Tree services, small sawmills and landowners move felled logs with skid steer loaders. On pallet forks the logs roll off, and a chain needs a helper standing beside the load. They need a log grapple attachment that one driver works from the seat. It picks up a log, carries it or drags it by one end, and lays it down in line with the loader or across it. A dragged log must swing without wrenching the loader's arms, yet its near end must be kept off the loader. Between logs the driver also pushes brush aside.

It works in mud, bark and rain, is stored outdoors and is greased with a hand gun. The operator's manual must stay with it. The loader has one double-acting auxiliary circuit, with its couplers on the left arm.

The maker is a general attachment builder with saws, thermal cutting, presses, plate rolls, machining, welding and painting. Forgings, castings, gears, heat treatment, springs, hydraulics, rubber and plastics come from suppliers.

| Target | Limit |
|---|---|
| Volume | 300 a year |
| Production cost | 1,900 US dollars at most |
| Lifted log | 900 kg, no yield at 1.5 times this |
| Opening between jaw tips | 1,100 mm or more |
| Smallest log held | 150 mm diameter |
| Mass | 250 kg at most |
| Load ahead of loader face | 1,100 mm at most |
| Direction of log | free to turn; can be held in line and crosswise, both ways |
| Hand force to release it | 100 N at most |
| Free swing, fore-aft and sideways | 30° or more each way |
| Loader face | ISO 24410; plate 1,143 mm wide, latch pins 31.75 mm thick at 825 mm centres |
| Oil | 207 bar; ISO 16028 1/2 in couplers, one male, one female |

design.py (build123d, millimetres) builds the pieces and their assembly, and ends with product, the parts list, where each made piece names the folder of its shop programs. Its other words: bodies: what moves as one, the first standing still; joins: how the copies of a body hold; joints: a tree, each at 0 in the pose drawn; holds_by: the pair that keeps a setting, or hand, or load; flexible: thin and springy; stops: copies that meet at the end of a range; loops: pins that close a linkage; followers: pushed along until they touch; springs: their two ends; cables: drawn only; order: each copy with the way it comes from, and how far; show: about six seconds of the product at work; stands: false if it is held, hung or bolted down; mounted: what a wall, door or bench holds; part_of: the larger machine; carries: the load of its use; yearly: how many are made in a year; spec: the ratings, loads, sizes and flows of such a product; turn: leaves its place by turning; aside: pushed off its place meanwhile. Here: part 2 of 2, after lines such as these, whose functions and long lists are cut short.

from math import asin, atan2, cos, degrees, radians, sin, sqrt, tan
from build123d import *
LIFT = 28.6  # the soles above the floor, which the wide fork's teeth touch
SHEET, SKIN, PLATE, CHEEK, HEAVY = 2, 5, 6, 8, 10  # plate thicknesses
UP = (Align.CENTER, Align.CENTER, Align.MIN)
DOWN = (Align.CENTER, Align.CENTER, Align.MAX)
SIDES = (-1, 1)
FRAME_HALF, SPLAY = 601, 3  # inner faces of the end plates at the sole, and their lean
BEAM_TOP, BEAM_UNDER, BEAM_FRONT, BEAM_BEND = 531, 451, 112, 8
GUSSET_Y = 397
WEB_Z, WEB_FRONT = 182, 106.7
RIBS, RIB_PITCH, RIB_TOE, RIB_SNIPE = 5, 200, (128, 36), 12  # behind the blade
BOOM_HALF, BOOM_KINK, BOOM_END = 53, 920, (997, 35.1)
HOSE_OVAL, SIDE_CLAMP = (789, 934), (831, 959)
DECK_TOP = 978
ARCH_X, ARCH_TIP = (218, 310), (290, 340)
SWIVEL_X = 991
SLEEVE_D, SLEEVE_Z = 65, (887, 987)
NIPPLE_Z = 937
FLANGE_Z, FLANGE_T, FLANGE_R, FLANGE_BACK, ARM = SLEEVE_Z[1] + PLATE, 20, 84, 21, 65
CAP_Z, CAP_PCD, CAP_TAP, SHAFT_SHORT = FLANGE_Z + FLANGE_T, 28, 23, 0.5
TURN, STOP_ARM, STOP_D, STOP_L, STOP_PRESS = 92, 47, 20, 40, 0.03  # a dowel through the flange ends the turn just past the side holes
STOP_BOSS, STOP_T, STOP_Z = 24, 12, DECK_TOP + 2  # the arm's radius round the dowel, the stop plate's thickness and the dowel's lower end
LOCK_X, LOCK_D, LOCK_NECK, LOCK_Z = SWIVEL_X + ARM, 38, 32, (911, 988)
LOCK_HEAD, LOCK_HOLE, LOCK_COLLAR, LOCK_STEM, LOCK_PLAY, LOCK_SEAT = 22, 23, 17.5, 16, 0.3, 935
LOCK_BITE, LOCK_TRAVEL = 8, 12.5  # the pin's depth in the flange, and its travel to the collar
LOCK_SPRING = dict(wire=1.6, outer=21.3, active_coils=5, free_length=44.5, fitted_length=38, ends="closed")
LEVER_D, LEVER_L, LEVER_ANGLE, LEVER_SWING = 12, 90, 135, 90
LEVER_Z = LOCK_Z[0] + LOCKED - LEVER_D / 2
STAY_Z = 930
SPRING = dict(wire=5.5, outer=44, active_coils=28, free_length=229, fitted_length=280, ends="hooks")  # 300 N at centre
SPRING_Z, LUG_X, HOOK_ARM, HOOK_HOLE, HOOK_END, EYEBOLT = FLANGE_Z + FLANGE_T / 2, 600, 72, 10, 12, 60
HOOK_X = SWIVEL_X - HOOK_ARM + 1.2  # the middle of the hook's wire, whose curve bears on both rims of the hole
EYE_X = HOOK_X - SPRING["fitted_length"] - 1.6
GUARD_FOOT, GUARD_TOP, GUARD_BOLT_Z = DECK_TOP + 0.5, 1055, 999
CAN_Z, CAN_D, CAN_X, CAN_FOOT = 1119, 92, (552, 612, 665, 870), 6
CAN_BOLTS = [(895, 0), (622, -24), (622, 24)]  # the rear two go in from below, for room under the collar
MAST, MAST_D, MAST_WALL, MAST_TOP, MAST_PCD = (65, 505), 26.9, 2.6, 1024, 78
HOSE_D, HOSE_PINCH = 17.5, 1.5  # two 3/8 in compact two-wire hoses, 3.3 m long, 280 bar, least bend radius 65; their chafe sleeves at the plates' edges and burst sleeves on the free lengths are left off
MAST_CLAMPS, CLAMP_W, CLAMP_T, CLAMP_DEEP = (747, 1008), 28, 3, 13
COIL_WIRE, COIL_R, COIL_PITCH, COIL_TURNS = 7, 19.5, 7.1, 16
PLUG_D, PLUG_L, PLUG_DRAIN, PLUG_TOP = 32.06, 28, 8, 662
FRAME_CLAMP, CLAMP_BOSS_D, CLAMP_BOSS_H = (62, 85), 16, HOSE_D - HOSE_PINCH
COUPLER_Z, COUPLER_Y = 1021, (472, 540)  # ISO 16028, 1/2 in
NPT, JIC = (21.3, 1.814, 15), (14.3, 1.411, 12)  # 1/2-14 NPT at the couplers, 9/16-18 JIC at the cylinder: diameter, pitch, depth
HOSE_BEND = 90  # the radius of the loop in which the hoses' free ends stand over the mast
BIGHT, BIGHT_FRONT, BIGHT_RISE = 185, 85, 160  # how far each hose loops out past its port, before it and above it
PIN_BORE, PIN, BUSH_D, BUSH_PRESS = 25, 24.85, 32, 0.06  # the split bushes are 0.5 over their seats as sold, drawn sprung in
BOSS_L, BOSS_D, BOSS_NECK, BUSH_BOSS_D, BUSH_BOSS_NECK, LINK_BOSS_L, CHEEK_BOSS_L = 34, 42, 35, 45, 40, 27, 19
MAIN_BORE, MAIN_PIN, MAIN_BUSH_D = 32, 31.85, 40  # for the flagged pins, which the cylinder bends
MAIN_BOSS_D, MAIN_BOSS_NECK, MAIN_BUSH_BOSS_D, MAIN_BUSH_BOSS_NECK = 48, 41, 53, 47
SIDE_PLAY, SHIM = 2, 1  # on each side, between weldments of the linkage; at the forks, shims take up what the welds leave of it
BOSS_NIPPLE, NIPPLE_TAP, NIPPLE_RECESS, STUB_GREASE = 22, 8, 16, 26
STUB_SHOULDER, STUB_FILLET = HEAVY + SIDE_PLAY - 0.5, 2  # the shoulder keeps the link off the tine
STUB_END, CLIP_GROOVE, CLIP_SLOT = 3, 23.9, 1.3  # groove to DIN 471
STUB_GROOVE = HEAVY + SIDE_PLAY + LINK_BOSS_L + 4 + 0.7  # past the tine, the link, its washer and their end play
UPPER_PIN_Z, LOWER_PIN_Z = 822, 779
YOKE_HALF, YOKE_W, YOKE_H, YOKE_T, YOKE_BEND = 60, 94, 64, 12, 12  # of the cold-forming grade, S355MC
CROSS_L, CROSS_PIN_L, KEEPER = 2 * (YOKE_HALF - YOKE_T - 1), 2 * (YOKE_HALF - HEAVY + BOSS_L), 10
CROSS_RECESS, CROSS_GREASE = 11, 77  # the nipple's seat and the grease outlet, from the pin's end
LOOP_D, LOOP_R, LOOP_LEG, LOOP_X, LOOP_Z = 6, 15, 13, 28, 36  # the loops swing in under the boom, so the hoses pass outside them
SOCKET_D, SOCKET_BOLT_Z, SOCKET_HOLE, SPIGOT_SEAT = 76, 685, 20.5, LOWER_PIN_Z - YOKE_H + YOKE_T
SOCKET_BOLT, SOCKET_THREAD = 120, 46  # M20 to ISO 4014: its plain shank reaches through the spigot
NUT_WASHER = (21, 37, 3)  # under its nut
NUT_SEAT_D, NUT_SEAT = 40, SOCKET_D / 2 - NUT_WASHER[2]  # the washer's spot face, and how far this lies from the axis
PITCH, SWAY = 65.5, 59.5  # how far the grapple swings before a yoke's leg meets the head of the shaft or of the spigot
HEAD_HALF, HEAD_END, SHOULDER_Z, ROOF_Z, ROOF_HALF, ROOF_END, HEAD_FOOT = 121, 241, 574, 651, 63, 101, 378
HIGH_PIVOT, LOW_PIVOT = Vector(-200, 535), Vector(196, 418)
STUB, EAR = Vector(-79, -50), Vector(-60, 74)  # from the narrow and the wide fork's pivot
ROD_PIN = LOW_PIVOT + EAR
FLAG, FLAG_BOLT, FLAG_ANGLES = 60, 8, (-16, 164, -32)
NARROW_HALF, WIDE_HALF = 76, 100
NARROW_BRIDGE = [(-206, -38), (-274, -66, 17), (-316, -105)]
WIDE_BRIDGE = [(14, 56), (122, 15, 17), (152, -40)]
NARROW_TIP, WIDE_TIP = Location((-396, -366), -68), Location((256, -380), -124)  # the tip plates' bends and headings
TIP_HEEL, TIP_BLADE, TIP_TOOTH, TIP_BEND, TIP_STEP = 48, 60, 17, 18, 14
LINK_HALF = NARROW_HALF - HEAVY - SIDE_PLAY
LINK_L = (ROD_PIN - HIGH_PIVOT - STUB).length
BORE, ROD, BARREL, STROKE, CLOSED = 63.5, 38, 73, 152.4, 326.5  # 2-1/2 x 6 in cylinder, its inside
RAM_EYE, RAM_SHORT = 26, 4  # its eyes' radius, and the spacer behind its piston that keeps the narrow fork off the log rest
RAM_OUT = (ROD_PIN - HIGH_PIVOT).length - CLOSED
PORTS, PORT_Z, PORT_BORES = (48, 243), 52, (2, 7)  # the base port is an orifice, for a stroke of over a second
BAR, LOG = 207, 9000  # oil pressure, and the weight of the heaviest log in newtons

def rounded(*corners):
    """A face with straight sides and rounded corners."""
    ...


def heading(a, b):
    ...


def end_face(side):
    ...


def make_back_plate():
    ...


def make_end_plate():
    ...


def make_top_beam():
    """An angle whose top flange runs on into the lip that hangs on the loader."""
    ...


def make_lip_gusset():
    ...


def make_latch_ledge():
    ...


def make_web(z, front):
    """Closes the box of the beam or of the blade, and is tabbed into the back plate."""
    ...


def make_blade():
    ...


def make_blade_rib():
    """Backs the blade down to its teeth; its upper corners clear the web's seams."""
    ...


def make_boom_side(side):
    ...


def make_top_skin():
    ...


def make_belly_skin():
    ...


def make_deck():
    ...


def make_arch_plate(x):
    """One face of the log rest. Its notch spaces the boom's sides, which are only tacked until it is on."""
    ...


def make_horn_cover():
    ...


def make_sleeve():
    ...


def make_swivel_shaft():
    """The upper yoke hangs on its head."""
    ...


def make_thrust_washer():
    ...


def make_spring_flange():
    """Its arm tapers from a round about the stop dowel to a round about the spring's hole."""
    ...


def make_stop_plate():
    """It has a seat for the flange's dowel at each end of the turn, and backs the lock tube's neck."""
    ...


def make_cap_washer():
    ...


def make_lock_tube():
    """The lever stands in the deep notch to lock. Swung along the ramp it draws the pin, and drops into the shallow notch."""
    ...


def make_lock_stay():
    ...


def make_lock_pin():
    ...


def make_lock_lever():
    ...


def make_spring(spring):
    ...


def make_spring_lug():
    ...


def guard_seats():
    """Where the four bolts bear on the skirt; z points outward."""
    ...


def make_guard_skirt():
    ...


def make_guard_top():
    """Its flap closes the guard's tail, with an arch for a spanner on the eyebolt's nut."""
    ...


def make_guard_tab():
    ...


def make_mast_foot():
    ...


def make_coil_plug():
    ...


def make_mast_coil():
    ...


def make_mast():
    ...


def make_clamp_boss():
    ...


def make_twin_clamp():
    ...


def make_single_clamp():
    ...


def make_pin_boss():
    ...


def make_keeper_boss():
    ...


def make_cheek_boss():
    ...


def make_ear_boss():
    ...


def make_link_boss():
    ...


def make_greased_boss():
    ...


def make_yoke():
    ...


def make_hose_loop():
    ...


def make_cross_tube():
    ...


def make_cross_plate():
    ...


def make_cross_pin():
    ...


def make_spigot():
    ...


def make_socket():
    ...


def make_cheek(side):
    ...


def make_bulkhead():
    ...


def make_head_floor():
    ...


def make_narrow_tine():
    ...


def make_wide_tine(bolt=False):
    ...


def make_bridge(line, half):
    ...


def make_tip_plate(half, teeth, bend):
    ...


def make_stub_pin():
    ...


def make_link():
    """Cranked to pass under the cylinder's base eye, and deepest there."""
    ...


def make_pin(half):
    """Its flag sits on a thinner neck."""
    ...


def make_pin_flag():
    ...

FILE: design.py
# Bought units
def make_barrel():
    with BuildPart() as barrel:
        with Locations(Plane.YZ.offset(20)):
            Cylinder(BARREL / 2, CLOSED - 52, align=UP)
        chamfer(barrel.edges().filter_by(GeomType.CIRCLE), 2)
        with Locations(Plane.XZ):
            Cylinder(RAM_EYE, 2 * LINK_HALF)
            Hole(MAIN_BORE / 2)
        with Locations(Plane.YZ.offset(-RAM_EYE)):
            Cylinder(3, 14, mode=Mode.SUBTRACT)  # M6
        for x, way, bore in zip(PORTS, SIDES, PORT_BORES):  # elbows with JIC ends
            with Locations((x, 0, BARREL / 2 - 3)):
                Box(22, 22, 31, align=UP)
            with Locations(Plane((x, 0, PORT_Z), z_dir=(way, 0, 0))):
                Cylinder(JIC[0] / 2, 26, align=UP)
                Cylinder(3.5, 26, align=UP, mode=Mode.SUBTRACT)
            with Locations((x, 0, 0)):
                Cylinder(bore / 2, PORT_Z + 3.5, align=UP, mode=Mode.SUBTRACT)
        with Locations((PORTS[0] + 11, 0, BARREL / 2 - 5)):  # check valve at the base port
            Box(45, 34, 33, align=(Align.MIN, Align.CENTER, Align.MIN))
        with Locations(Plane.YZ.offset(PORTS[0] + 40) * Pos(0, 46)):  # its pilot pipe from the rod port
            Cylinder(3, PORTS[1] - PORTS[0] - 50, align=UP)
            Cylinder(1.5, PORTS[1] - PORTS[0] - 40, align=UP, mode=Mode.SUBTRACT)
        with Locations(Plane.YZ.offset(36)):
            Cylinder(BORE / 2, 45 + STROKE, align=UP, mode=Mode.SUBTRACT)
            Cylinder(ROD / 2 + 0.05, CLOSED, align=UP, mode=Mode.SUBTRACT)
        with Locations((PORTS[1] - 5, 0, 25)):
            Box(12, 7, 7, mode=Mode.SUBTRACT)
    return barrel.part

def make_rod():
    with BuildPart() as rod:
        with Locations(Plane.YZ.offset(36 - RAM_SHORT)):
            Cylinder(ROD / 2, CLOSED - 36 + RAM_SHORT, align=UP)
        with Locations(Plane.YZ.offset(56)):
            Cylinder(BORE / 2 - 0.05, 25, align=UP)
        with Locations(Plane.XZ * Pos(CLOSED, 0)):
            Cylinder(RAM_EYE, 2 * (LINK_HALF - BOSS_L) - SIDE_PLAY)
            Hole(MAIN_BORE / 2)
        with Locations((CLOSED, 0, RAM_EYE)):
            Hole(3, 7)  # M6
    return rod.part


def make_fitting(thread, flats, nut, *barrels, bore=7):
    """A tapped hexagon followed by (diameter, length) barrels, with an oil way through."""
    with BuildPart() as fitting:
        with BuildSketch():
            RegularPolygon(flats / 2, 6, major_radius=False)
        extrude(amount=nut)
        for d, length in barrels:
            with Locations((0, 0, fitting.part.bounding_box().max.Z)):
                Cylinder(d / 2, length, align=UP)
            chamfer(fitting.edges().sort_by(Axis.Z)[-1], 1)
        Hole(bore / 2)
        Cylinder(thread[0] / 2, thread[2], align=UP, mode=Mode.SUBTRACT)
    return fitting.part


def make_canister():
    _, mouth, collar, end = CAN_X
    r = CAN_D / 2
    with BuildPart() as can:
        with BuildSketch(Plane.XY.offset(CAN_Z)):
            add(rounded((mouth - 35, r - 5), (mouth, r - 5), (mouth, r), (mouth + 16, r + 5), (collar, r + 5), (collar, r), (end, r, 8), (end, 0), (end - 3, 0), (end - 3, r - 3, 5),
                        (mouth + 16, r - 3), (mouth, r - 12), (mouth - 35, r - 12)))
        revolve(axis=Axis((0, 0, CAN_Z), (1, 0, 0)))
        with BuildSketch(Plane.XY.offset(GUARD_TOP)):
            with Locations((mouth + 31, 0)):
                RectangleRounded(70, 68, 6)
            with Locations((end + 22, 0)):
                RectangleRounded(52, 44, 6)
            with Locations(*CAN_BOLTS):
                Circle(3.3, mode=Mode.SUBTRACT)
        extrude(amount=CAN_FOOT)
        for x, width in ((collar + 6, 66), (end - 4, 44)):  # saddles
            with BuildSketch(Plane.YZ.offset(x)):
                with Locations((0, GUARD_TOP)):
                    Rectangle(width, 38, align=(Align.CENTER, Align.MIN))
                with Locations((0, CAN_Z)):
                    Circle(r - 2, mode=Mode.SUBTRACT)
            extrude(amount=4)
    return can.part


def make_canister_cap():
    back, mouth = CAN_X[:2]
    with BuildPart() as cap:
        Cylinder(CAN_D / 2 - 2, mouth - back, align=UP)
        chamfer(cap.edges().sort_by(Axis.Z)[-1], 7)
        with BuildSketch(Plane.XY.offset(6)), PolarLocations(CAN_D / 2 - 2, 10):
            Circle(3)  # grip ribs
        extrude(amount=mouth - back - 13)
        Cylinder(CAN_D / 2 - 5, mouth - back - 8, align=UP, mode=Mode.SUBTRACT)
    return cap.part


# Standard parts
def make_bolt(d, length, flats, head, flange=0):
    with BuildPart() as bolt:
        with BuildSketch():
            RegularPolygon(flats / 2, 6, major_radius=False)
        extrude(amount=head)
        Cone(flats / 2 + 1.732 * head, flats / 2, head, align=UP, mode=Mode.INTERSECT)
        if flange:
            Cylinder(flange / 2, 1.2, align=UP)
        Cylinder(d / 2, length, align=DOWN)
        chamfer(bolt.edges().sort_by(Axis.Z)[0], 0.6)
    return bolt.part


def make_lock_nut(d, flats, height, overall):
    with BuildPart() as nut:
        with BuildSketch():
            RegularPolygon(flats / 2, 6, major_radius=False)
        extrude(amount=height)
        with Locations((0, 0, height)):
            Cone(0.47 * flats, 0.4 * flats, overall - height, align=UP)
        Hole(d / 2)
    return nut.part


def make_carriage_bolt(length):
    with BuildPart() as bolt:
        with Locations((0, 0, -8.9)):
            Sphere(13.4)
        split(bisect_by=Plane.XY)
        Box(FLAG_BOLT, FLAG_BOLT, 5, align=DOWN)
        Cylinder(FLAG_BOLT / 2, length, align=DOWN)
    return bolt.part


def make_eyebolt():
    with BuildPart() as bolt:
        with Locations(Plane.YZ):
            Cylinder(6, EYEBOLT, align=DOWN)
        Cylinder(12.5, 14)
        Hole(6)
    return bolt.part


def make_nipple():
    with BuildPart() as nipple:
        with BuildSketch(Plane.XZ):
            Polygon((0, -5.5), (2.4, -5.5), (3, -4.9), (3, 3), (2.45, 4.4), (2.45, 5.8), (3.25, 6.8), (3.25, 7.9), (1.6, 10.5), (0, 10.5), align=None)
        revolve()
        with BuildSketch():
            RegularPolygon(3.5, 6, major_radius=False, rotation=30)
        extrude(amount=3)
        with Locations((0, 0, 10.5)):
            Cylinder(1, 1, mode=Mode.SUBTRACT)
        with Locations((0, 0, 9.6)):
            Sphere(0.9)  # the ball that closes it
        with Locations((0, 0, -5.5)):
            Cylinder(1.25, 8.5, align=UP, mode=Mode.SUBTRACT)
    return nipple.part


def make_dowel():
    with BuildPart() as dowel:
        Cylinder(STOP_D / 2, STOP_L, align=DOWN)
        chamfer(dowel.edges().filter_by(GeomType.CIRCLE), 1)
    return dowel.part


def make_ring(bore, outer, length):
    with BuildPart() as ring:
        Cylinder(outer / 2, length, align=UP)
        Hole(bore / 2)
    return ring.part


def make_split_bush():
    """Its slit lets the grease through."""
    with BuildPart() as bush:
        add(make_ring(MAIN_BORE, MAIN_BUSH_D + BUSH_PRESS, BOSS_L - 2))
        Box(3, MAIN_BUSH_D, BOSS_L, align=(Align.CENTER, Align.MIN, Align.MIN), mode=Mode.SUBTRACT)
    return bush.part


def make_mast_cap():
    bore = MAST_D - 2 * MAST_WALL
    with BuildPart() as cap:
        Cylinder(MAST_D / 2, 3, align=UP)
        fillet(cap.edges().sort_by(Axis.Z)[-1], 1.5)
        Cylinder(bore / 2 - 1.2, 8, align=DOWN)
        with Locations((0, 0, -2), (0, 0, -4.5), (0, 0, -7)):
            Cylinder(bore / 2 + 0.03, 1)  # ribs 1 over the bore as sold, drawn folded
    return cap.part


def make_circlip():
    with BuildPart() as clip:
        with BuildSketch():
            with Locations((0, 0.6)):
                Circle(14.35)
            with Locations((0, -12.2)):
                Rectangle(12.2, 6)
            with Locations((-4.1, -13.4), (4.1, -13.4)):
                Circle(1, mode=Mode.SUBTRACT)
            Circle(CLIP_GROOVE / 2, mode=Mode.SUBTRACT)
            Rectangle(4.2, 20, align=(Align.CENTER, Align.MAX), mode=Mode.SUBTRACT)
        extrude(amount=1.2)
    return clip.part


# Places
def at(x, y, z, way=(0, 0, 1), across=None):
    """A place whose z axis points that way."""
    return Plane(origin=(x, y, z), x_dir=across, z_dir=way).location


def fork_place(pivot):
    return FRAME * Plane.YZ.location * Pos(pivot.X, pivot.Y, SWIVEL_X)


def inward(side, half, spot=(0, 0), turn=0):
    """On a fork's or link's face at that distance from the middle, pointing to the middle."""
    return Pos(*tuple(spot)[:2], side * half) * Rot(0, 0, turn) * Rot(0, 90 + 90 * side, 0)


FRAME = Pos(0, 0, LIFT)
SWIVEL = FRAME * Pos(SWIVEL_X, 0, 0)
LOCK = FRAME * Pos(LOCK_X, 0, LEVER_Z) * Rot(0, 0, LEVER_ANGLE)
MAST_AXIS = FRAME * Pos(*MAST, 0)
UPPER, LOWER = SWIVEL * Pos(0, 0, UPPER_PIN_Z), SWIVEL * Pos(0, 0, LOWER_PIN_Z) * Rot(0, 0, 90) * Rot(0, 180, 0) * Rot(0, 0, 180)
NARROW, WIDE = fork_place(HIGH_PIVOT), fork_place(LOW_PIVOT)
LINKS = NARROW * Location(STUB, heading(tuple(HIGH_PIVOT + STUB), tuple(ROD_PIN)))
RAM = NARROW * Rot(0, 0, heading(tuple(HIGH_PIVOT), tuple(ROD_PIN))) * Rot(-90, 0, 0)
FLAGS = [NARROW * Pos(0, 0, HEAD_HALF) * Rot(0, 0, FLAG_ANGLES[0]), WIDE * Pos(0, 0, HEAD_HALF) * Rot(0, 0, FLAG_ANGLES[1]),
         WIDE * Pos(EAR.X, EAR.Y, WIDE_HALF) * Rot(0, 0, FLAG_ANGLES[2])]
FLIP, ON_EDGE = Rot(180, 0, 0), Rot(-90, 0, 0)
GREASED = [*[NARROW * inward(s, NARROW_HALF - HEAVY) * Rot(0, 180, 0) for s in SIDES], *[WIDE * inward(s, WIDE_HALF, turn=-110) for s in SIDES],
           *[LINKS * inward(s, LINK_HALF, (LINK_L, 0)) for s in SIDES]]
STUBS = [NARROW * inward(s, NARROW_HALF, STUB) * FLIP for s in SIDES]
YOKE_PINS = [yoke * at(0, -CROSS_PIN_L / 2, 0, (0, -1, 0), (0, 0, 1)) for yoke in (UPPER, LOWER)]
YOKE_NIPPLES = [place * Pos(0, 0, -CROSS_RECESS) for place in YOKE_PINS]
KEEPERS = [yoke * Pos(0, CROSS_PIN_L / 2 - KEEPER, 0) * Rot(0, 90, 0) for yoke in (UPPER, LOWER)]
SIDE_CLAMPS = [FRAME * at(SIDE_CLAMP[0], s * BOOM_HALF, SIDE_CLAMP[1], (0, s, 0), (-s, 0, 0)) for s in SIDES]
TWIN_CLAMPS = [*[MAST_AXIS * at(s * MAST_D / 2, 0, z, (s, 0, 0), (0, 0, 1)) for z in MAST_CLAMPS for s in SIDES],
               FRAME * Pos(*FRAME_CLAMP, BEAM_TOP + CLAMP_BOSS_H) * Rot(0, 0, 90)]
HOSE_ENDS = [RAM * at(x + way * 14, 0, PORT_Z, (way, 0, 0)) for x, way in zip(PORTS, SIDES)]

if __name__ == "__main__":
    end_plate, gusset, rib, cover, tab, yoke, tube = make_end_plate(), make_lip_gusset(), make_blade_rib(), make_horn_cover(), make_guard_tab(), make_yoke(), make_cross_tube()
    pin_boss, keeper_boss, cheek_boss, link_boss, greased_boss = make_pin_boss(), make_keeper_boss(), make_cheek_boss(), make_link_boss(), make_greased_boss()
    plug, twin_clamp, single_clamp, loop, cross_plate, cross_pin = make_coil_plug(), make_twin_clamp(), make_single_clamp(), make_hose_loop(), make_cross_plate(), make_cross_pin()
    tine, stub, link, pin, flag, nipple = make_narrow_tine(), make_stub_pin(), make_link(), make_pin(HEAD_HALF), make_pin_flag(), make_nipple()
    m6_bolt, short_bolt, m6_nut, m8_nut = make_bolt(6, 16, 10, 6.6, 14.2), make_bolt(6, 10, 10, 6.6, 14.2), make_lock_nut(6, 10, 5.2, 7), make_lock_nut(8, 13, 6.8, 9.2)
    assembly = Compound(children=[
        FRAME * make_back_plate(),  # Back plate
        *[FRAME * Pos(0, s * FRAME_HALF, 0) * Rot(s * SPLAY, 0, 0) * Pos(0, s * HEAVY / 2, 0) * end_plate for s in SIDES],  # End plate

        FRAME * make_top_beam(),  # Top beam
        *[FRAME * Pos(0, s * GUSSET_Y, 0) * gusset for s in SIDES],  # Lip gusset
        FRAME * make_latch_ledge(),  # Latch ledge
        FRAME * make_web(BEAM_UNDER, BEAM_FRONT - PLATE),  # Beam web
        FRAME * make_web(WEB_Z, WEB_FRONT),  # Blade web
        FRAME * make_blade(),  # Blade
        *[FRAME * place * rib for place in GridLocations(0, RIB_PITCH, 1, RIBS)],  # Blade rib
        FRAME * make_boom_side(-1),  # Right boom side
        FRAME * make_boom_side(1),  # Left boom side
        FRAME * make_top_skin(),  # Top skin
        FRAME * make_belly_skin(),  # Belly skin
        FRAME * make_deck(),  # Deck
        FRAME * make_arch_plate(ARCH_X[0]),  # Rear arch plate
        FRAME * make_arch_plate(ARCH_X[1]),  # Front arch plate
        *[FRAME * Pos((sum(ARCH_X) + HEAVY) / 2, 0, 0) * Rot(0, 0, turn) * cover for turn in (180, 0)],  # Horn cover
        SWIVEL * Pos(0, 0, SLEEVE_Z[0]) * make_sleeve(),  # Sleeve
        LOCK * Pos(0, 0, LOCK_Z[0] - LEVER_Z) * make_lock_tube(),  # Lock tube
        SWIVEL * Pos(0, 0, STAY_Z) * make_lock_stay(),  # Lock stay
        SWIVEL * Pos(0, 0, DECK_TOP) * make_stop_plate(),  # Stop plate
        FRAME * Pos(LUG_X, 0, DECK_TOP) * make_spring_lug(),  # Spring lug
        *[FRAME * seat * Pos(0, 0, -SHEET) * tab for seat in guard_seats()],  # Guard tab
        FRAME * make_guard_skirt(),  # Guard skirt
        FRAME * make_guard_top(),  # Guard top
        FRAME * make_canister(),  # Canister
        FRAME * at(CAN_X[1], 0, CAN_Z, (-1, 0, 0)) * make_canister_cap(),  # Canister cap
        *[FRAME * seat * short_bolt for seat in guard_seats()],  # Guard bolt
        FRAME * Pos(*CAN_BOLTS[0], GUARD_TOP + CAN_FOOT) * m6_bolt,  # Canister bolt
        *[FRAME * Pos(*spot, GUARD_TOP - SHEET) * FLIP * m6_bolt for spot in CAN_BOLTS[1:]],  # Canister bolt
        FRAME * Pos(*CAN_BOLTS[0], GUARD_TOP - SHEET) * FLIP * m6_nut,  # M6 nut
        *[FRAME * Pos(*spot, GUARD_TOP + CAN_FOOT) * m6_nut for spot in CAN_BOLTS[1:]],  # M6 nut
        MAST_AXIS * Pos(0, 0, BEAM_TOP) * make_mast_foot(),  # Mast foot
        *[MAST_AXIS * place * plug for place in (Pos(0, 0, BEAM_TOP + HEAVY), Pos(0, 0, PLUG_TOP) * FLIP)],  # Coil plug

        MAST_AXIS * Pos(0, 0, BEAM_TOP + HEAVY + COIL_WIRE / 2) * make_mast_coil(),  # Mast coil
        MAST_AXIS * Pos(0, 0, PLUG_TOP) * make_mast(),  # Mast
        MAST_AXIS * Pos(0, 0, MAST_TOP) * make_mast_cap(),  # Mast cap
        FRAME * Pos(*FRAME_CLAMP, BEAM_TOP) * make_clamp_boss(),  # Clamp boss
        *[place * twin_clamp for place in TWIN_CLAMPS],  # Twin clamp
        *[place * single_clamp for place in SIDE_CLAMPS],  # Single clamp
        *[place * Pos(0, 0, CLAMP_T) * make_bolt(8, 45, 13, 5.3) for place in TWIN_CLAMPS[1:4:2]],  # Mast clamp bolt
        *[place * Pos(0, 0, CLAMP_T) * m8_nut for place in TWIN_CLAMPS[0:4:2]],  # M8 nut
        *[MAST_AXIS * Pos(0, 0, BEAM_TOP + HEAVY) * place * m6_bolt for place in PolarLocations(MAST_PCD / 2, 3, 60)],  # Mast foot bolt
        *[place * Pos(0, 0, CLAMP_T) * short_bolt for place in SIDE_CLAMPS],  # Side clamp bolt
        TWIN_CLAMPS[4] * Pos(0, 0, CLAMP_T) * make_bolt(8, 16, 13, 8.1, 18),  # M8 flange bolt
        FRAME * at(0, COUPLER_Y[0], COUPLER_Z, (-1, 0, 0)) * make_fitting(NPT, 32, 20, (38, 21), (42, 39)),  # Female coupler
        FRAME * at(0, COUPLER_Y[1], COUPLER_Z, (-1, 0, 0)) * make_fitting(NPT, 32, 22, (32, 31), (24.5, 7), (21, 5), (24.5, 12)),  # Male coupler
        SWIVEL * Pos(0, 0, CAP_Z) * make_swivel_shaft(),  # Swivel shaft
        SWIVEL * Pos(0, 0, SLEEVE_Z[1]) * make_thrust_washer(),  # Thrust washer
        SWIVEL * Pos(0, 0, FLANGE_Z) * make_spring_flange(),  # Spring flange
        SWIVEL * Pos(-STOP_ARM, 0, STOP_Z + STOP_L) * make_dowel(),  # Stop dowel
        SWIVEL * Pos(0, 0, CAP_Z) * make_cap_washer(),  # Cap washer
        *[SWIVEL * Pos(0, 0, CAP_Z + HEAVY) * place * make_bolt(10, 30, 16, 6.4) for place in PolarLocations(CAP_PCD / 2, 3)],  # Cap bolt
        FRAME * at(HOOK_X, 0, SPRING_Z, (-1, 0, 0)) * make_spring(SPRING),  # Centring spring
        FRAME * Pos(EYE_X, 0, SPRING_Z) * make_eyebolt(),  # Eyebolt
        FRAME * at(LUG_X, 0, SPRING_Z, (-1, 0, 0)) * make_lock_nut(12, 18, 10.8, 14.4),  # M12 nut
        FRAME * at(LUG_X + PLATE, 0, SPRING_Z, (1, 0, 0)) * make_lock_nut(12, 18, 10.8, 14.4),  # M12 nut
        LOCK * make_lock_pin(),  # Lock pin
        LOCK * at((LOCK_STEM - LOCK_PLAY) / 2, 0, 0, (1, 0, 0)) * make_lock_lever(),  # Lock lever
        FRAME * Pos(LOCK_X, 0, LOCK_SEAT) * make_spring(LOCK_SPRING),  # Lock spring
        *[place * yoke for place in (UPPER, LOWER)],  # Yoke
        *[place * at(0, HEAVY - YOKE_HALF, 0, (0, -1, 0)) * pin_boss for place in (UPPER, LOWER)],  # Pin boss
        *[place * at(0, YOKE_HALF - HEAVY, 0, (0, 1, 0), (0, 0, 1)) * keeper_boss for place in (UPPER, LOWER)],  # Keeper boss
        *[UPPER * Pos(LOOP_X, s * YOKE_HALF, LOOP_Z) * Rot(0, 0, 90 - 90 * s) * loop for s in SIDES],  # Hose loop
        *[place * ON_EDGE * tube for place in (UPPER, LOWER)],  # Cross tube
        *[SWIVEL * Pos(s * (BOSS_D + HEAVY) / 2, 0, LOWER_PIN_Z) * cross_plate for s in SIDES],  # Cross plate
        *[place * cross_pin for place in YOKE_PINS],  # Cross pin
        *[place * Pos(0, 0, BOSS_D / 2) * make_bolt(6, 50, 10, 4) for place in KEEPERS],  # Keeper bolt
        *[place * FLIP * Pos(0, 0, BOSS_D / 2) * m6_nut for place in KEEPERS],  # M6 nut
        SWIVEL * Pos(0, 0, SPIGOT_SEAT) * make_spigot(),  # Spigot
        SWIVEL * Pos(0, 0, ROOF_Z) * make_socket(),  # Socket
        SWIVEL * at(0, -SOCKET_D / 2, SOCKET_BOLT_Z, (0, -1, 0)) * make_bolt(20, SOCKET_BOLT, 30, 12.5),  # Socket bolt
        SWIVEL * at(0, NUT_SEAT, SOCKET_BOLT_Z, (0, 1, 0)) * make_ring(*NUT_WASHER),  # M20 washer
        SWIVEL * at(0, SOCKET_D / 2, SOCKET_BOLT_Z, (0, 1, 0)) * make_lock_nut(20, 30, 18, 24),  # M20 nut
        SWIVEL * make_cheek(-1),  # Rear cheek
        SWIVEL * make_cheek(1),  # Front cheek
        SWIVEL * make_bulkhead(),  # Bulkhead
        SWIVEL * make_head_floor(),  # Head floor
        *[fork * inward(s, HEAD_HALF) * cheek_boss for fork in (NARROW, WIDE) for s in SIDES],  # Cheek boss
        *[fork * inward(s, HEAD_HALF - CHEEK_BOSS_L) * make_ring(MAIN_BORE, 45, SHIM) for fork in (NARROW, WIDE) for s in SIDES],  # Shim
        *[NARROW * Pos(0, 0, s * (NARROW_HALF - HEAVY / 2)) * tine for s in SIDES],  # Narrow tine
        NARROW * ON_EDGE * make_bridge(NARROW_BRIDGE, NARROW_HALF),  # Narrow bridge
        NARROW * NARROW_TIP * ON_EDGE * make_tip_plate(NARROW_HALF, 3, -TIP_BEND),  # Narrow tip
        *[place * stub for place in STUBS],  # Stub pin
        WIDE * Pos(0, 0, HEAVY / 2 - WIDE_HALF) * make_wide_tine(),  # Rear wide tine
        WIDE * Pos(0, 0, WIDE_HALF - HEAVY / 2) * make_wide_tine(bolt=True),  # Front wide tine
        WIDE * ON_EDGE * make_bridge(WIDE_BRIDGE, WIDE_HALF),  # Wide bridge
        WIDE * WIDE_TIP * ON_EDGE * make_tip_plate(WIDE_HALF, 4, TIP_BEND),  # Wide tip
        *[WIDE * inward(s, WIDE_HALF, EAR) * make_ear_boss() for s in SIDES],  # Ear boss
        *[LINKS * Pos(0, 0, s * (LINK_HALF - HEAVY / 2)) * link for s in SIDES],  # Link
        *[LINKS * inward(s, LINK_HALF) * link_boss for s in SIDES],  # Link boss
        *[place * greased_boss for place in GREASED],  # Greased boss
        *[place * Pos(0, 0, 1) * make_split_bush() for place in GREASED],  # Long bush
        *[LINKS * inward(s, LINK_HALF - STUB_FILLET) * make_ring(PIN_BORE, BUSH_D + BUSH_PRESS, LINK_BOSS_L - STUB_FILLET) for s in SIDES],  # Short bush
        *[place * FLIP * Pos(0, 0, STUB_GROOVE - 4.1) * make_ring(PIN_BORE, 44, 4) for place in STUBS],  # Link washer
        *[place * FLIP * Pos(0, 0, STUB_GROOVE + 0.05) * make_circlip() for place in STUBS],  # Circlip
        *[fork * pin for fork in (NARROW, WIDE)],  # Pivot pin
        WIDE * Pos(EAR) * make_pin(WIDE_HALF),  # Rod pin
        *[place * flag for place in FLAGS],  # Pin flag
        *[place * Pos(FLAG, 0, PLATE) * make_carriage_bolt(25) for place in FLAGS[:2]],  # Carriage bolt
        FLAGS[2] * Pos(FLAG, 0, PLATE) * make_carriage_bolt(30),  # Long carriage bolt
        *[place * Pos(FLAG, 0, -t) * FLIP * m8_nut for place, t in zip(FLAGS, (CHEEK, CHEEK, HEAVY))],  # M8 nut
        RAM * make_barrel(),  # Cylinder barrel
        RAM * Pos(RAM_OUT, 0, 0) * make_rod(),  # Cylinder rod
        *[place * make_fitting(JIC, 19, 18, (14, 6), (22, 30)) for place in HOSE_ENDS],  # Hose end
        *[place * at(0, MAIN_BUSH_BOSS_D / 2, BOSS_NIPPLE, (0, 1, 0)) * nipple for place in GREASED],  # Nipple
        *[place * nipple for place in (*STUBS, *YOKE_NIPPLES, RAM * at(-RAM_EYE, 0, 0, (-1, 0, 0)), RAM * Pos(CLOSED + RAM_OUT, 0, RAM_EYE))],  # Nipple
        SWIVEL * at(0, SLEEVE_D / 2, NIPPLE_Z, (0, 1, 0)) * nipple,  # Nipple
    ])


def copies(name, *numbers):
    return [f"{name}-{n}" for n in numbers]


def one(*names):
    return [f"{name}-1" for name in names]


def point(place, x=0, y=0, z=0):
    return list((place * Pos(x, y, z)).position)


def made(finish, material, *names):
    return {name: {"folder": name.lower().replace(" ", "_"), "material": material, "finish": finish} for name in names}


def bought(name, grams, material="steel", finish="zinc steel", threads=()):
    """threads: (male, diameter, pitch, from, to)"""
    return {"bought": name, "material": material, "finish": finish, "grams": grams, "threads": [dict(zip(("male", "d", "pitch", "from", "to"), t)) for t in threads]}


def welds(piece, *others):
    return [[piece, other, "weld"] for other in others]


def put(way, travel, *names):
    """A step for each copy."""
    return [{"put": [name], "from": list(way), "travel": travel} for name in names]


def put_along(places, travel, names):
    """The same, each along the z axis of its place."""
    return [step for place, name in zip(places, names) for step in put(place.z_axis.direction, travel, name)]


def put_pair(travel, rear, front):
    return put(BACK, travel, rear) + put(FRONT, travel, front)


def group(name, first, *steps):
    return {"group": name, "steps": [{"put": [first]}, *[step for more in steps for step in more]]}


def hinge(name, on, moves, place, axis, **more):
    return {"name": name, "type": "hinge", "on": on, "moves": moves, "at": point(place), "axis": axis, **more}


def hose(k):
    """From a coupler in a free loop into the mast's clamps, along the beam, through the boom, and from its side clamp in a free bight to one port of the cylinder."""
    side, (mast_x, mast_y), beam_x, beam_z = SIDES[k], MAST, FRAME_CLAMP[0] + SIDES[k] * (CLAMP_BOSS_D + HOSE_D) / 2, BEAM_TOP + HOSE_D / 2
    slot, end = mast_y + side * (MAST_D + HOSE_D - HOSE_PINCH) / 2, HOSE_ENDS[k]
    _, port_y, port_z = point(FRAME.inverse() * end, z=54)
    clamp_y, oval_z = side * (BOOM_HALF + HOSE_D / 2), HOSE_OVAL[1]
    bend_x, bend_z, turn_y = mast_x + HOSE_BEND, COUPLER_Z + HOSE_BEND, BOOM_HALF + 15
    drop = [((55, 420, 595), (0, -1, -1))] if side < 0 else [((104, 516, 635), (4, -3, -6)), ((135, 410, 562), (0, -3, -1))]  # the outer hose goes round the coil
    # It is bought made up; its crimped male 1/2 NPT end in the coupler is not drawn
    fixed = [((-12, COUPLER_Y[k], COUPLER_Z), FRONT), ((2, COUPLER_Y[k], COUPLER_Z), FRONT), ((bend_x, slot + side * 36, COUPLER_Z), FRONT),
             ((bend_x + HOSE_BEND, slot + side * 27, bend_z), (0, -side, 8)), ((bend_x, slot + side * 9, bend_z + HOSE_BEND), (-8, -side, 0)), ((mast_x, slot, bend_z), BELOW),
             ((mast_x, slot, MAST_CLAMPS[0] - CLAMP_W / 2), BELOW), *drop, ((beam_x, 220, beam_z), RIGHT), ((beam_x, turn_y, beam_z), RIGHT),
             ((beam_x + 70, -30, beam_z + 70), (1, 0, 1)), ((450, side * 16, 850 - side * 8), (1, 0, 0.6)), ((660, side * 10, oval_z), FRONT), ((748, side * 30, oval_z), (3, 2 * side, 0)),
             *[((SIDE_CLAMP[0] + along, clamp_y, oval_z), FRONT) for along in (-6, CLAMP_W / 2)], ((SWIVEL_X, side * 115, oval_z - 10), (6, 5 * side, -1))]
    route = [*[("frame", *place) for place in fixed], ("head", (SWIVEL_X + BIGHT_FRONT, port_y + side * BIGHT, port_z + BIGHT_RISE), (-1, 0, -3))]
    through = [[body, point(FRAME, *spot), list(way)] for body, spot, way in route]
    return {"d": HOSE_D, "finish": "black rubber", "through": [*through, ["barrel", point(end, z=54), list(-end.z_axis.direction)]]}


FRONT, BACK, LEFT, RIGHT, ABOVE, BELOW = [1, 0, 0], [-1, 0, 0], [0, 1, 0], [0, -1, 0], [0, 0, 1], [0, 0, -1]
PAINT, ZINC = "light grey paint", "zinc steel"
CYLINDER = "hydraulic cylinder 63.5/38 x 152.4, 4 mm spacer behind the piston, bushed cross tubes for 32 mm pins, 2 mm orifice and pilot-operated check valve at the base port, 250 bar"
CANISTER = "manual canister 3-1/2 in with screw cap"

BOOM_SIDES, ARCHES = one("Right boom side", "Left boom side"), one("Rear arch plate", "Front arch plate")
CHEEKS, NARROW_TINES, WIDE_TINES = one("Rear cheek", "Front cheek"), copies("Narrow tine", 1, 2), one("Rear wide tine", "Front wide tine")
HEAD = [*CHEEKS, *one("Socket", "Bulkhead", "Head floor"), *copies("Cheek boss", 1, 2, 3, 4)]
BLADE_RIBS = copies("Blade rib", *range(1, RIBS + 1))
NIPPLES = [place * at(0, 1, 0, LEFT) for place in GREASED]

product = {
    "name": "Skid steer log grapple", "yearly": 300,
    "pieces": {
        **made(PAINT, "structural steel S355", "Back plate", "End plate", "Lip gusset", "Latch ledge", "Beam web", "Blade web", "Right boom side", "Left boom side", "Belly skin", "Deck",
               "Top skin", "Rear arch plate", "Front arch plate", "Horn cover", "Sleeve", "Lock tube", "Lock stay", "Guard tab", "Mast foot", "Coil plug", "Blade", "Blade rib", "Stop plate", "Yoke",
               "Pin boss", "Ear boss", "Keeper boss", "Cheek boss", "Link boss", "Greased boss", "Cross tube", "Cross plate", "Spigot", "Socket", "Bulkhead", "Head floor",
               "Narrow tine", "Rear wide tine", "Front wide tine", "Narrow bridge", "Wide bridge", "Narrow tip", "Wide tip", "Link"),
        **made(PAINT, "mild steel S235", "Top beam", "Spring lug", "Guard skirt", "Guard top", "Mast", "Clamp boss", "Hose loop", "Rear cheek", "Front cheek"),
        **made(PAINT, "alloy steel 42CrMo4", "Stub pin", "Swivel shaft"),
        **made(ZINC, "alloy steel 42CrMo4", "Pivot pin", "Rod pin", "Cross pin", "Lock pin", "Lock lever"),
        **made(ZINC, "structural steel S355", "Spring flange", "Cap washer", "Pin flag"),
        **made(ZINC, "mild steel S235", "Twin clamp", "Single clamp"),
        **made(ZINC, "spring steel", "Centring spring", "Lock spring", "Mast coil"),
        **made("bronze", "phosphor bronze", "Thrust washer"),
        "Cylinder barrel": bought(CYLINDER, 5600, "structural steel S355", PAINT, [(False, 6, 1, [-RAM_EYE, 0, 0], [7 - RAM_EYE, 0, 0]),
                                  *[(True, *JIC[:2], [x + way * 12, 0, PORT_Z], [x + way * 26, 0, PORT_Z]) for x, way in zip(PORTS, SIDES)]]),
        "Cylinder rod": bought(CYLINDER, 3600, "steel, hard chromed", "chrome", [(False, 6, 1, [CLOSED, 0, RAM_EYE], [CLOSED, 0, RAM_EYE - 7])]),
        "Hose end": bought("crimped hose end, 3/8 in hose, 9/16-18 JIC swivel, 280 bar", 70, threads=[(False, *JIC[:2], [0, 0, 0], [0, 0, JIC[2]])]),
        **{f"{kind} coupler": bought(f"flat-face coupler ISO 16028 1/2 in, {kind.lower()}, 1/2-14 NPT port, 250 bar", grams, threads=[(False, *NPT[:2], [0, 0, 0], [0, 0, NPT[2]])])
           for kind, grams in (("Female", 520), ("Male", 300))},
        "Canister": bought(CANISTER, 330, "HDPE", "light grey plastic", [(True, CAN_D - 10, 4, [CAN_X[1] - 30, 0, CAN_Z], [CAN_X[1] - 6, 0, CAN_Z])]),
        "Canister cap": bought(CANISTER, 110, "HDPE", "light grey plastic", [(False, CAN_D - 10, 4, [0, 0, 0], [0, 0, 40])]),
        "Long bush": bought("split spring-steel bush 32 x 40 x 32", 112, "spring steel, hardened", "blackened steel"),
        "Short bush": bought("solid bronze bush ISO 4379 25 x 32 x 25, CuSn12", 68, "phosphor bronze", "bronze"),
        "Circlip": {**bought("shaft circlip DIN 471 25 x 1.2, groove 23.9 x 1.3", 2, "spring steel", "blackened spring steel"), "flexible": True},
        "Nipple": bought("grease nipple M6, DIN 71412 A, straight", 3, threads=[(True, 6, 1, [0, 0, -5.5], [0, 0, 0])]),
        **{name: bought(f"hex flange bolt M{d} x {length}, class 8.8, zinc plated, DIN 6921, with locking patch", grams, threads=[(True, d, pitch, [0, 0, -2 * pitch], [0, 0, -length])])
           for name, d, pitch, length, grams in (("Guard bolt", 6, 1, 10, 6), ("Side clamp bolt", 6, 1, 10, 6), ("Canister bolt", 6, 1, 16, 8), ("Mast foot bolt", 6, 1, 16, 8),
                                                 ("M8 flange bolt", 8, 1.25, 16, 16))},
        "Carriage bolt": bought("carriage bolt M8 x 25, DIN 603, class 8.8, zinc plated", 15, threads=[(True, 8, 1.25, [0, 0, -25], [0, 0, -6.5])]),
        "Long carriage bolt": bought("carriage bolt M8 x 30, DIN 603, class 8.8, zinc plated", 17, threads=[(True, 8, 1.25, [0, 0, -30], [0, 0, -8])]),
        "Eyebolt": bought("eyebolt M12 x 60, DIN 444 LB, zinc plated", 75, threads=[(True, 12, 1.75, [-EYEBOLT, 0, 0], [-14, 0, 0])]),
        "Keeper bolt": {"bought": "ISO4017 M6x50"}, "Mast clamp bolt": {"bought": "ISO4017 M8x45"},
        "Cap bolt": bought("hex bolt M10 x 30, ISO 4017, class 10.9, zinc flake, with locking patch", 29, threads=[(True, 10, 1.5, [0, 0, 0], [0, 0, -30])]),
        "Mast cap": bought("ribbed end plug for 3/4 in pipe, 8 deep", 3, "polyethylene", "light grey plastic"),
        "Socket bolt": bought("hex bolt M20 x 120, ISO 4014, class 10.9, zinc flake", 350, threads=[(True, 20, 2.5, [0, 0, SOCKET_THREAD - SOCKET_BOLT], [0, 0, -SOCKET_BOLT])]),

        "Stop dowel": bought("hardened dowel pin 20 m6 x 40, steel, ISO 8734", 98, "steel, hardened", "blackened steel"),
        "Shim": bought("shim ring DIN 988 32 x 45 x 1", 6, finish="blackened steel"),
        "Link washer": {"bought": "ISO7089 M24"}, "M20 washer": {"bought": "ISO7089 M20"},
        **{f"M{d} nut": {"bought": f"ISO10511 M{d}"} for d in (6, 8, 12, 20)},
    },
    "bodies": {
        "frame": [],
        "lock": one("Lock pin", "Lock lever"),
        "swivel": [*one("Swivel shaft", "Spring flange", "Stop dowel", "Cap washer", "Yoke", "Pin boss", "Keeper boss", "Cross pin", "Keeper bolt"),
                   *copies("Cap bolt", 1, 2, 3), *copies("Hose loop", 1, 2), "M6 nut-4", "Nipple-9"],
        "cross": [*copies("Cross tube", 1, 2), *copies("Cross plate", 1, 2)],
        "head": [*HEAD, *one("Spigot", "Socket bolt", "M20 washer", "M20 nut"), "Yoke-2", "Pin boss-2", "Keeper boss-2", "Cross pin-2", "Keeper bolt-2", "M6 nut-5", "Nipple-10",
                 *[copy for name in ("Pivot pin", "Pin flag", "Carriage bolt") for copy in copies(name, 1, 2)], *copies("M8 nut", 3, 4), *copies("Shim", 1, 2, 3, 4)],
        "narrow fork": [*one("Narrow bridge", "Narrow tip"), *copies("Nipple", 1, 2, 7, 8),
                        *[copy for name in ("Narrow tine", "Stub pin", "Greased boss", "Long bush", "Link washer", "Circlip") for copy in copies(name, 1, 2)]],
        "wide fork": [*WIDE_TINES, *one("Wide bridge", "Wide tip", "Rod pin"), "Pin flag-3", "Long carriage bolt-1", "M8 nut-5",
                      *copies("Ear boss", 1, 2), *[copy for name in ("Greased boss", "Long bush", "Nipple") for copy in copies(name, 3, 4)]],
        **{body: [f"Link-{k}", f"Link boss-{k}", f"Short bush-{k}", f"Greased boss-{k + 4}", f"Long bush-{k + 4}", f"Nipple-{k + 4}"] for k, body in ((1, "rear link"), (2, "front link"))},
        "barrel": ["Cylinder barrel-1", "Nipple-11", *copies("Hose end", 1, 2)],
        "rod": ["Cylinder rod-1", "Nipple-12"],
    },
    "joins": [  # all welds are MIG; the mast's coil grips its plugs by its own spring
        *welds("Back plate-1", *one("Latch ledge", "Beam web", "Blade web", "Blade"), *BOOM_SIDES),
        *[join for end in copies("End plate", 1, 2) for join in welds(end, *one("Back plate", "Top beam", "Beam web", "Latch ledge", "Blade", "Blade web"))],
        *welds("Top beam-1", *copies("Lip gusset", 1, 2), *one("Back plate", "Beam web", "Top skin", "Clamp boss")),
        *[join for side in BOOM_SIDES for join in welds(side, *one("Top beam", "Blade", "Top skin", "Belly skin", "Deck", "Sleeve"), *ARCHES)],
        *welds("Blade-1", "Belly skin-1", "Blade web-1"),
        *[join for rib in BLADE_RIBS for join in welds(rib, *one("Back plate", "Blade web", "Blade"))],
        *[join for arch in ARCHES for join in welds(arch, *copies("Horn cover", 1, 2))],
        *welds("Deck-1", *one("Top skin", "Sleeve", "Lock tube", "Stop plate", "Spring lug"), *copies("Guard tab", 1, 2, 3, 4)),
        *welds("Lock stay-1", "Sleeve-1", "Lock tube-1"), *welds("Sleeve-1", "Belly skin-1"),
        *welds("Guard top-1", "Guard skirt-1"), *welds("Mast foot-1", "Coil plug-1"), *welds("Mast-1", "Coil plug-2"),
        *[["Mast coil-1", plug, "press"] for plug in copies("Coil plug", 1, 2)], ["Mast cap-1", "Mast-1", "press"], ["Stop dowel-1", "Spring flange-1", "press"],
        *welds("Yoke-1", *one("Swivel shaft", "Pin boss", "Keeper boss"), *copies("Hose loop", 1, 2)), *welds("Yoke-2", "Spigot-1", "Pin boss-2", "Keeper boss-2"),
        *[join for plate in copies("Cross plate", 1, 2) for join in welds(plate, *copies("Cross tube", 1, 2))],
        *welds(*CHEEKS),
        *[join for k in (1, 2) for join in [
            *welds(CHEEKS[k - 1], *one("Socket", "Bulkhead", "Head floor"), *copies("Cheek boss", k, k + 2)),
            *welds(NARROW_TINES[k - 1], "Narrow bridge-1", "Narrow tip-1", f"Greased boss-{k}", f"Stub pin-{k}"),
            *welds(WIDE_TINES[k - 1], "Wide bridge-1", "Wide tip-1", f"Greased boss-{k + 2}", f"Ear boss-{k}"),
            *welds(f"Link-{k}", f"Link boss-{k}", f"Greased boss-{k + 4}"), [f"Short bush-{k}", f"Link boss-{k}", "press"]]],
        *[[f"Long bush-{k}", f"Greased boss-{k}", "press"] for k in range(1, 7)],
        *[[pin, f"Pin flag-{k}", "weld"] for k, pin in enumerate(("Pivot pin-1", "Pivot pin-2", "Rod pin-1"), 1)],
    ],
    "joints": [
        {"name": "lock", "type": "turn-slide", "on": "frame", "moves": "lock", "at": point(LOCK), "axis": BELOW, "range": {"slide": [0, LOCK_TRAVEL], "turn": [0, LEVER_SWING]}},
        hinge("swivel", "frame", "swivel", UPPER, ABOVE, range=[-TURN, TURN], after={"lock.turn": LEVER_SWING}),
        hinge("pitch", "swivel", "cross", UPPER, LEFT, range=[-PITCH, PITCH], holds_by="load"),
        hinge("sway", "cross", "head", LOWER, FRONT, range=[-SWAY, SWAY], holds_by="load"),
        hinge("narrow", "head", "narrow fork", NARROW, FRONT),
        hinge("wide", "head", "wide fork", WIDE, BACK),
        hinge("rear link", "narrow fork", "rear link", LINKS, FRONT),
        hinge("front link", "narrow fork", "front link", LINKS, FRONT),
        hinge("barrel", "head", "barrel", NARROW, FRONT),
        {"name": "ram", "type": "slide", "on": "barrel", "moves": "rod", "at": point(RAM, CLOSED), "axis": list(RAM.x_axis.direction), "range": [RAM_SHORT - RAM_OUT, STROKE - RAM_OUT],
         "holds_by": one("Cylinder rod", "Cylinder barrel")},
    ],
    "stops": [*[{"joint": "ram", "at": end, "between": one("Cylinder rod", "Cylinder barrel")} for end in (RAM_SHORT - RAM_OUT, STROKE - RAM_OUT)],
              {"joint": "lock.slide", "at": 0, "between": one("Lock lever", "Lock tube")}, {"joint": "lock.slide", "at": LOCK_TRAVEL, "between": one("Lock pin", "Lock tube")},
              *[{"joint": "swivel", "at": side * TURN, "between": one("Stop dowel", "Stop plate")} for side in SIDES],
              *[{"joint": "pitch", "at": side * PITCH, "between": ["Yoke-2", "Swivel shaft-1"]} for side in SIDES],
              *[{"joint": "sway", "at": side * SWAY, "between": one("Spigot", "Yoke")} for side in SIDES]],
    "followers": [{"joint": "lock.slide", "between": one("Lock lever", "Lock tube"), "toward": -1}],
    "loops": [{"between": [body, "wide fork"], "at": point(LINKS, LINK_L), "axis": FRONT} for body in ("rod", "rear link", "front link")],
    "springs": [
        {"copy": "Centring spring-1", "from": ["swivel", point(FRAME, HOOK_X, 0, SPRING_Z)], "to": ["frame", point(FRAME, HOOK_X - SPRING["fitted_length"], 0, SPRING_Z)]},
        {"copy": "Lock spring-1", "from": ["frame", point(FRAME, LOCK_X, 0, LOCK_SEAT)], "to": ["lock", point(FRAME, LOCK_X, 0, LOCK_SEAT + LOCK_SPRING["fitted_length"])]},
    ],
    "cables": [hose(0), hose(1)],
    "order": [
        group("frame", "Back plate-1",
              put(FRONT, 20, *one("Beam web", "Blade web")), put(ABOVE, 100, "Top beam-1"), put(FRONT, 130, "Blade-1"), put(BELOW, 170, *BLADE_RIBS),
              put_along([end_face(s).location for s in SIDES], 30, copies("End plate", 1, 2)), put(BACK, 90, "Latch ledge-1"), put(ABOVE, 60, *copies("Lip gusset", 1, 2), "Clamp boss-1"),
              put(FRONT, 200, *BOOM_SIDES), put(FRONT, 900, "Belly skin-1"), put(ABOVE, 460, "Top skin-1"), put(ABOVE, 30, "Deck-1"), put(ABOVE, 120, "Sleeve-1"),
              put(FRONT, 100, "Lock stay-1"), put(BELOW, 100, "Lock tube-1"), put(BELOW, 700, *ARCHES), put(RIGHT, 300, "Horn cover-1"), put(LEFT, 300, "Horn cover-2"),
              put(ABOVE, 30, "Stop plate-1", "Spring lug-1", *copies("Guard tab", 1, 2, 3, 4))),
        {"put": ["@frame"]},
        *put(ABOVE, 80, *one("Lock spring", "Lock pin")), *put(LOCK.x_axis.direction, 60, "Lock lever-1"), *put(LEFT, 80, "Nipple-13"),
        group("upper yoke", "Yoke-1", put(RIGHT, 20, "Pin boss-1", "Hose loop-1"), put(LEFT, 20, "Keeper boss-1", "Hose loop-2"), put(BELOW, 240, "Swivel shaft-1")),
        group("flange", "Spring flange-1", put(ABOVE, 40, "Stop dowel-1")),
        *put(BELOW, 140, "@upper yoke"), *put(ABOVE, 60, "Thrust washer-1", "@flange", "Cap washer-1", *copies("Cap bolt", 1, 2, 3)),
        group("tensioner", "Eyebolt-1", put(BACK, 40, "M12 nut-2")), *put(FRONT, 60, "@tensioner"), *put(BACK, 40, "M12 nut-1"), *put(ABOVE, 60, "Centring spring-1"),  # drawn out with a spring puller
        group("cross", "Cross tube-2", put_pair(40, *copies("Cross plate", 1, 2)), put(ABOVE, 40, "Cross tube-1")),
        *put(BELOW, 70, "@cross"), *put(RIGHT, 170, "Cross pin-1"),
        group("lower yoke", "Yoke-2", put(BACK, 20, "Pin boss-2"), put(FRONT, 20, "Keeper boss-2"), put(ABOVE, 120, "Spigot-1")),
        *put(BELOW, 80, "@lower yoke"), *put(BACK, 170, "Cross pin-2"),
        *put_along(KEEPERS, 60, copies("Keeper bolt", 1, 2)), *put_along([place * FLIP for place in KEEPERS], 20, copies("M6 nut", 4, 5)),
        *put_along(YOKE_PINS, 20, copies("Nipple", 9, 10)),
        *[group(f"link {k}", f"Link-{k}", put(way, 40, f"Link boss-{k}", f"Greased boss-{k + 4}", f"Short bush-{k}", f"Long bush-{k + 4}"),
                put_along([NIPPLES[k + 3]], 20, [f"Nipple-{k + 4}"])) for k, way in ((1, FRONT), (2, BACK))],
        group("narrow fork", "Narrow bridge-1", put(BACK, 20, NARROW_TINES[0]), put(FRONT, 20, "Narrow tip-1"), put(FRONT, 20, NARROW_TINES[1]),
              *[put_pair(60, *copies(name, 1, 2)) for name in ("Greased boss", "Stub pin", "Long bush")], put_along([*NIPPLES[:2], *STUBS], 20, copies("Nipple", 1, 2, 7, 8)),
              put(FRONT, 40, "@link 1", "Link washer-1", "Circlip-1"), [{"put": ["@link 2"], "path": [[-38, 0, 0], [0, 0, -150]]}], put(BACK, 12, "Link washer-2", "Circlip-2"),
              [{"put": one("Cylinder barrel", "Cylinder rod"), "from": ABOVE, "travel": 120}], put(-RAM.x_axis.direction, 20, "Nipple-11"), put(RAM.z_axis.direction, 20, "Nipple-12")),
        group("wide fork", "Wide bridge-1", put(BACK, 20, WIDE_TINES[0]), put(FRONT, 20, "Wide tip-1"), put(FRONT, 20, WIDE_TINES[1]),
              *[put_pair(40, *copies(name, 4, 3)) for name in ("Greased boss", "Long bush")], put_pair(40, *copies("Ear boss", 2, 1)), put_along(NIPPLES[2:4], 20, copies("Nipple", 3, 4))),
        *[group(f"pin {k}", pin, put(FRONT, 20, f"Pin flag-{k}")) for k, pin in enumerate(("Pivot pin-1", "Pivot pin-2", "Rod pin-1"), 1)],
        group("head", "Head floor-1", put(BACK, 20, CHEEKS[0]), put(FRONT, 120, "Bulkhead-1", CHEEKS[1]), put(ABOVE, 20, "Socket-1"),
              put(FRONT, 30, *copies("Cheek boss", 1, 3)), put(BACK, 30, *copies("Cheek boss", 2, 4))),
        group("grapple", "@head", put(RIGHT, 450, "@narrow fork"), put(LEFT, 200, "@wide fork"),
              [{**step, "aside": {copy: [0, -140, 0] for copy in HEAD}} for step in put(FRONT, 220, "@pin 3", "Long carriage bolt-1")],  # with the ears drawn out of the head
              put(BACK, 20, "M8 nut-5"), put(RIGHT, 70, *copies("Shim", 1, 2)), put(LEFT, 70, *copies("Shim", 3, 4)), put(FRONT, 260, "@pin 1", "@pin 2"),
              # these two nuts are offered up first and turned with an open spanner, since their bolts can't turn
              [{"put": ["M8 nut-3"], "path": [[-4, 0, 0], [0, 0, -160]]}], put([0, -1, 1], 30, "M8 nut-4"), put(FRONT, 30, *copies("Carriage bolt", 1, 2)),
              put_along(HOSE_ENDS, 20, copies("Hose end", 1, 2))),
        *put(BELOW, 70, "@grapple"), *put(RIGHT, 130, "Socket bolt-1"), *put(LEFT, 50, *one("M20 washer", "M20 nut")),
        group("mast", "Mast-1", put(BELOW, 20, "Coil plug-2")), group("mast foot", "Mast foot-1", put(ABOVE, 20, "Coil plug-1")),
        *put(ABOVE, 40, "@mast foot", *copies("Mast foot bolt", 1, 2, 3), "Mast coil-1", "@mast", "Mast cap-1"),
        *put_along([*TWIN_CLAMPS[:4], *SIDE_CLAMPS * 2], 22, [*copies("Twin clamp", 1, 2, 3, 4), *copies("Single clamp", 1, 2), *copies("Side clamp bolt", 1, 2)]),
        *put(LEFT, 220, "Twin clamp-5"), {"put": ["M8 flange bolt-1"], "path": [[0, 0, 18], [0, 220, 0]]}, *put(FRONT, 50, *copies("Mast clamp bolt", 1, 2)), *put(BACK, 20, *copies("M8 nut", 1, 2)),
        *put(BACK, 30, *one("Female coupler", "Male coupler")),  # screwed onto the hoses, which go in before their clamps
        group("guard", "Guard top-1", put(BELOW, 20, "Guard skirt-1"), put(ABOVE, 20, "Canister-1", "Canister bolt-1"), put(BELOW, 20, "M6 nut-1"),
              put(RIGHT, 30, "M6 nut-2"), put(LEFT, 30, "M6 nut-3"), put(BELOW, 20, *copies("Canister bolt", 2, 3)), put(BACK, 40, "Canister cap-1")),
        *put(ABOVE, 90, "@guard"), *put_along(guard_seats(), 20, copies("Guard bolt", 1, 2, 3, 4)),
    ],
    "show": [{"move": {"ram": RAM_SHORT - RAM_OUT}, "seconds": 0.6}, {"move": {"ram": STROKE - RAM_OUT}, "seconds": 1.8}, {"move": {"lock.turn": LEVER_SWING}, "seconds": 0.4},
             {"move": {"swivel": 60, "sway": 10}, "seconds": 1}, {"move": {"swivel": 0, "sway": 0}, "seconds": 1}, {"move": {"lock.turn": 0}, "seconds": 0.3}, {"move": {"ram": 0}, "seconds": 1.4}],
    "carries": [{"on": one("Narrow tip", "Wide tip"), "newtons": LOG}],
    "spec": {
        "size": [1200, 1230, 1200], "grams": 230000,
        "work": [{"drive": "ram", "by": "fluid", "out": "wide", "travel": 100, "newtons": 2.5e6, "rated": 65000}],
        "loads": [{"in": "Cylinder barrel-1", "bar": BAR}],
    },
    "stands": False, "mounted": ["Back plate-1"], "part_of": "skid steer loader",  # the loader holds the lip and the ledge as well
}
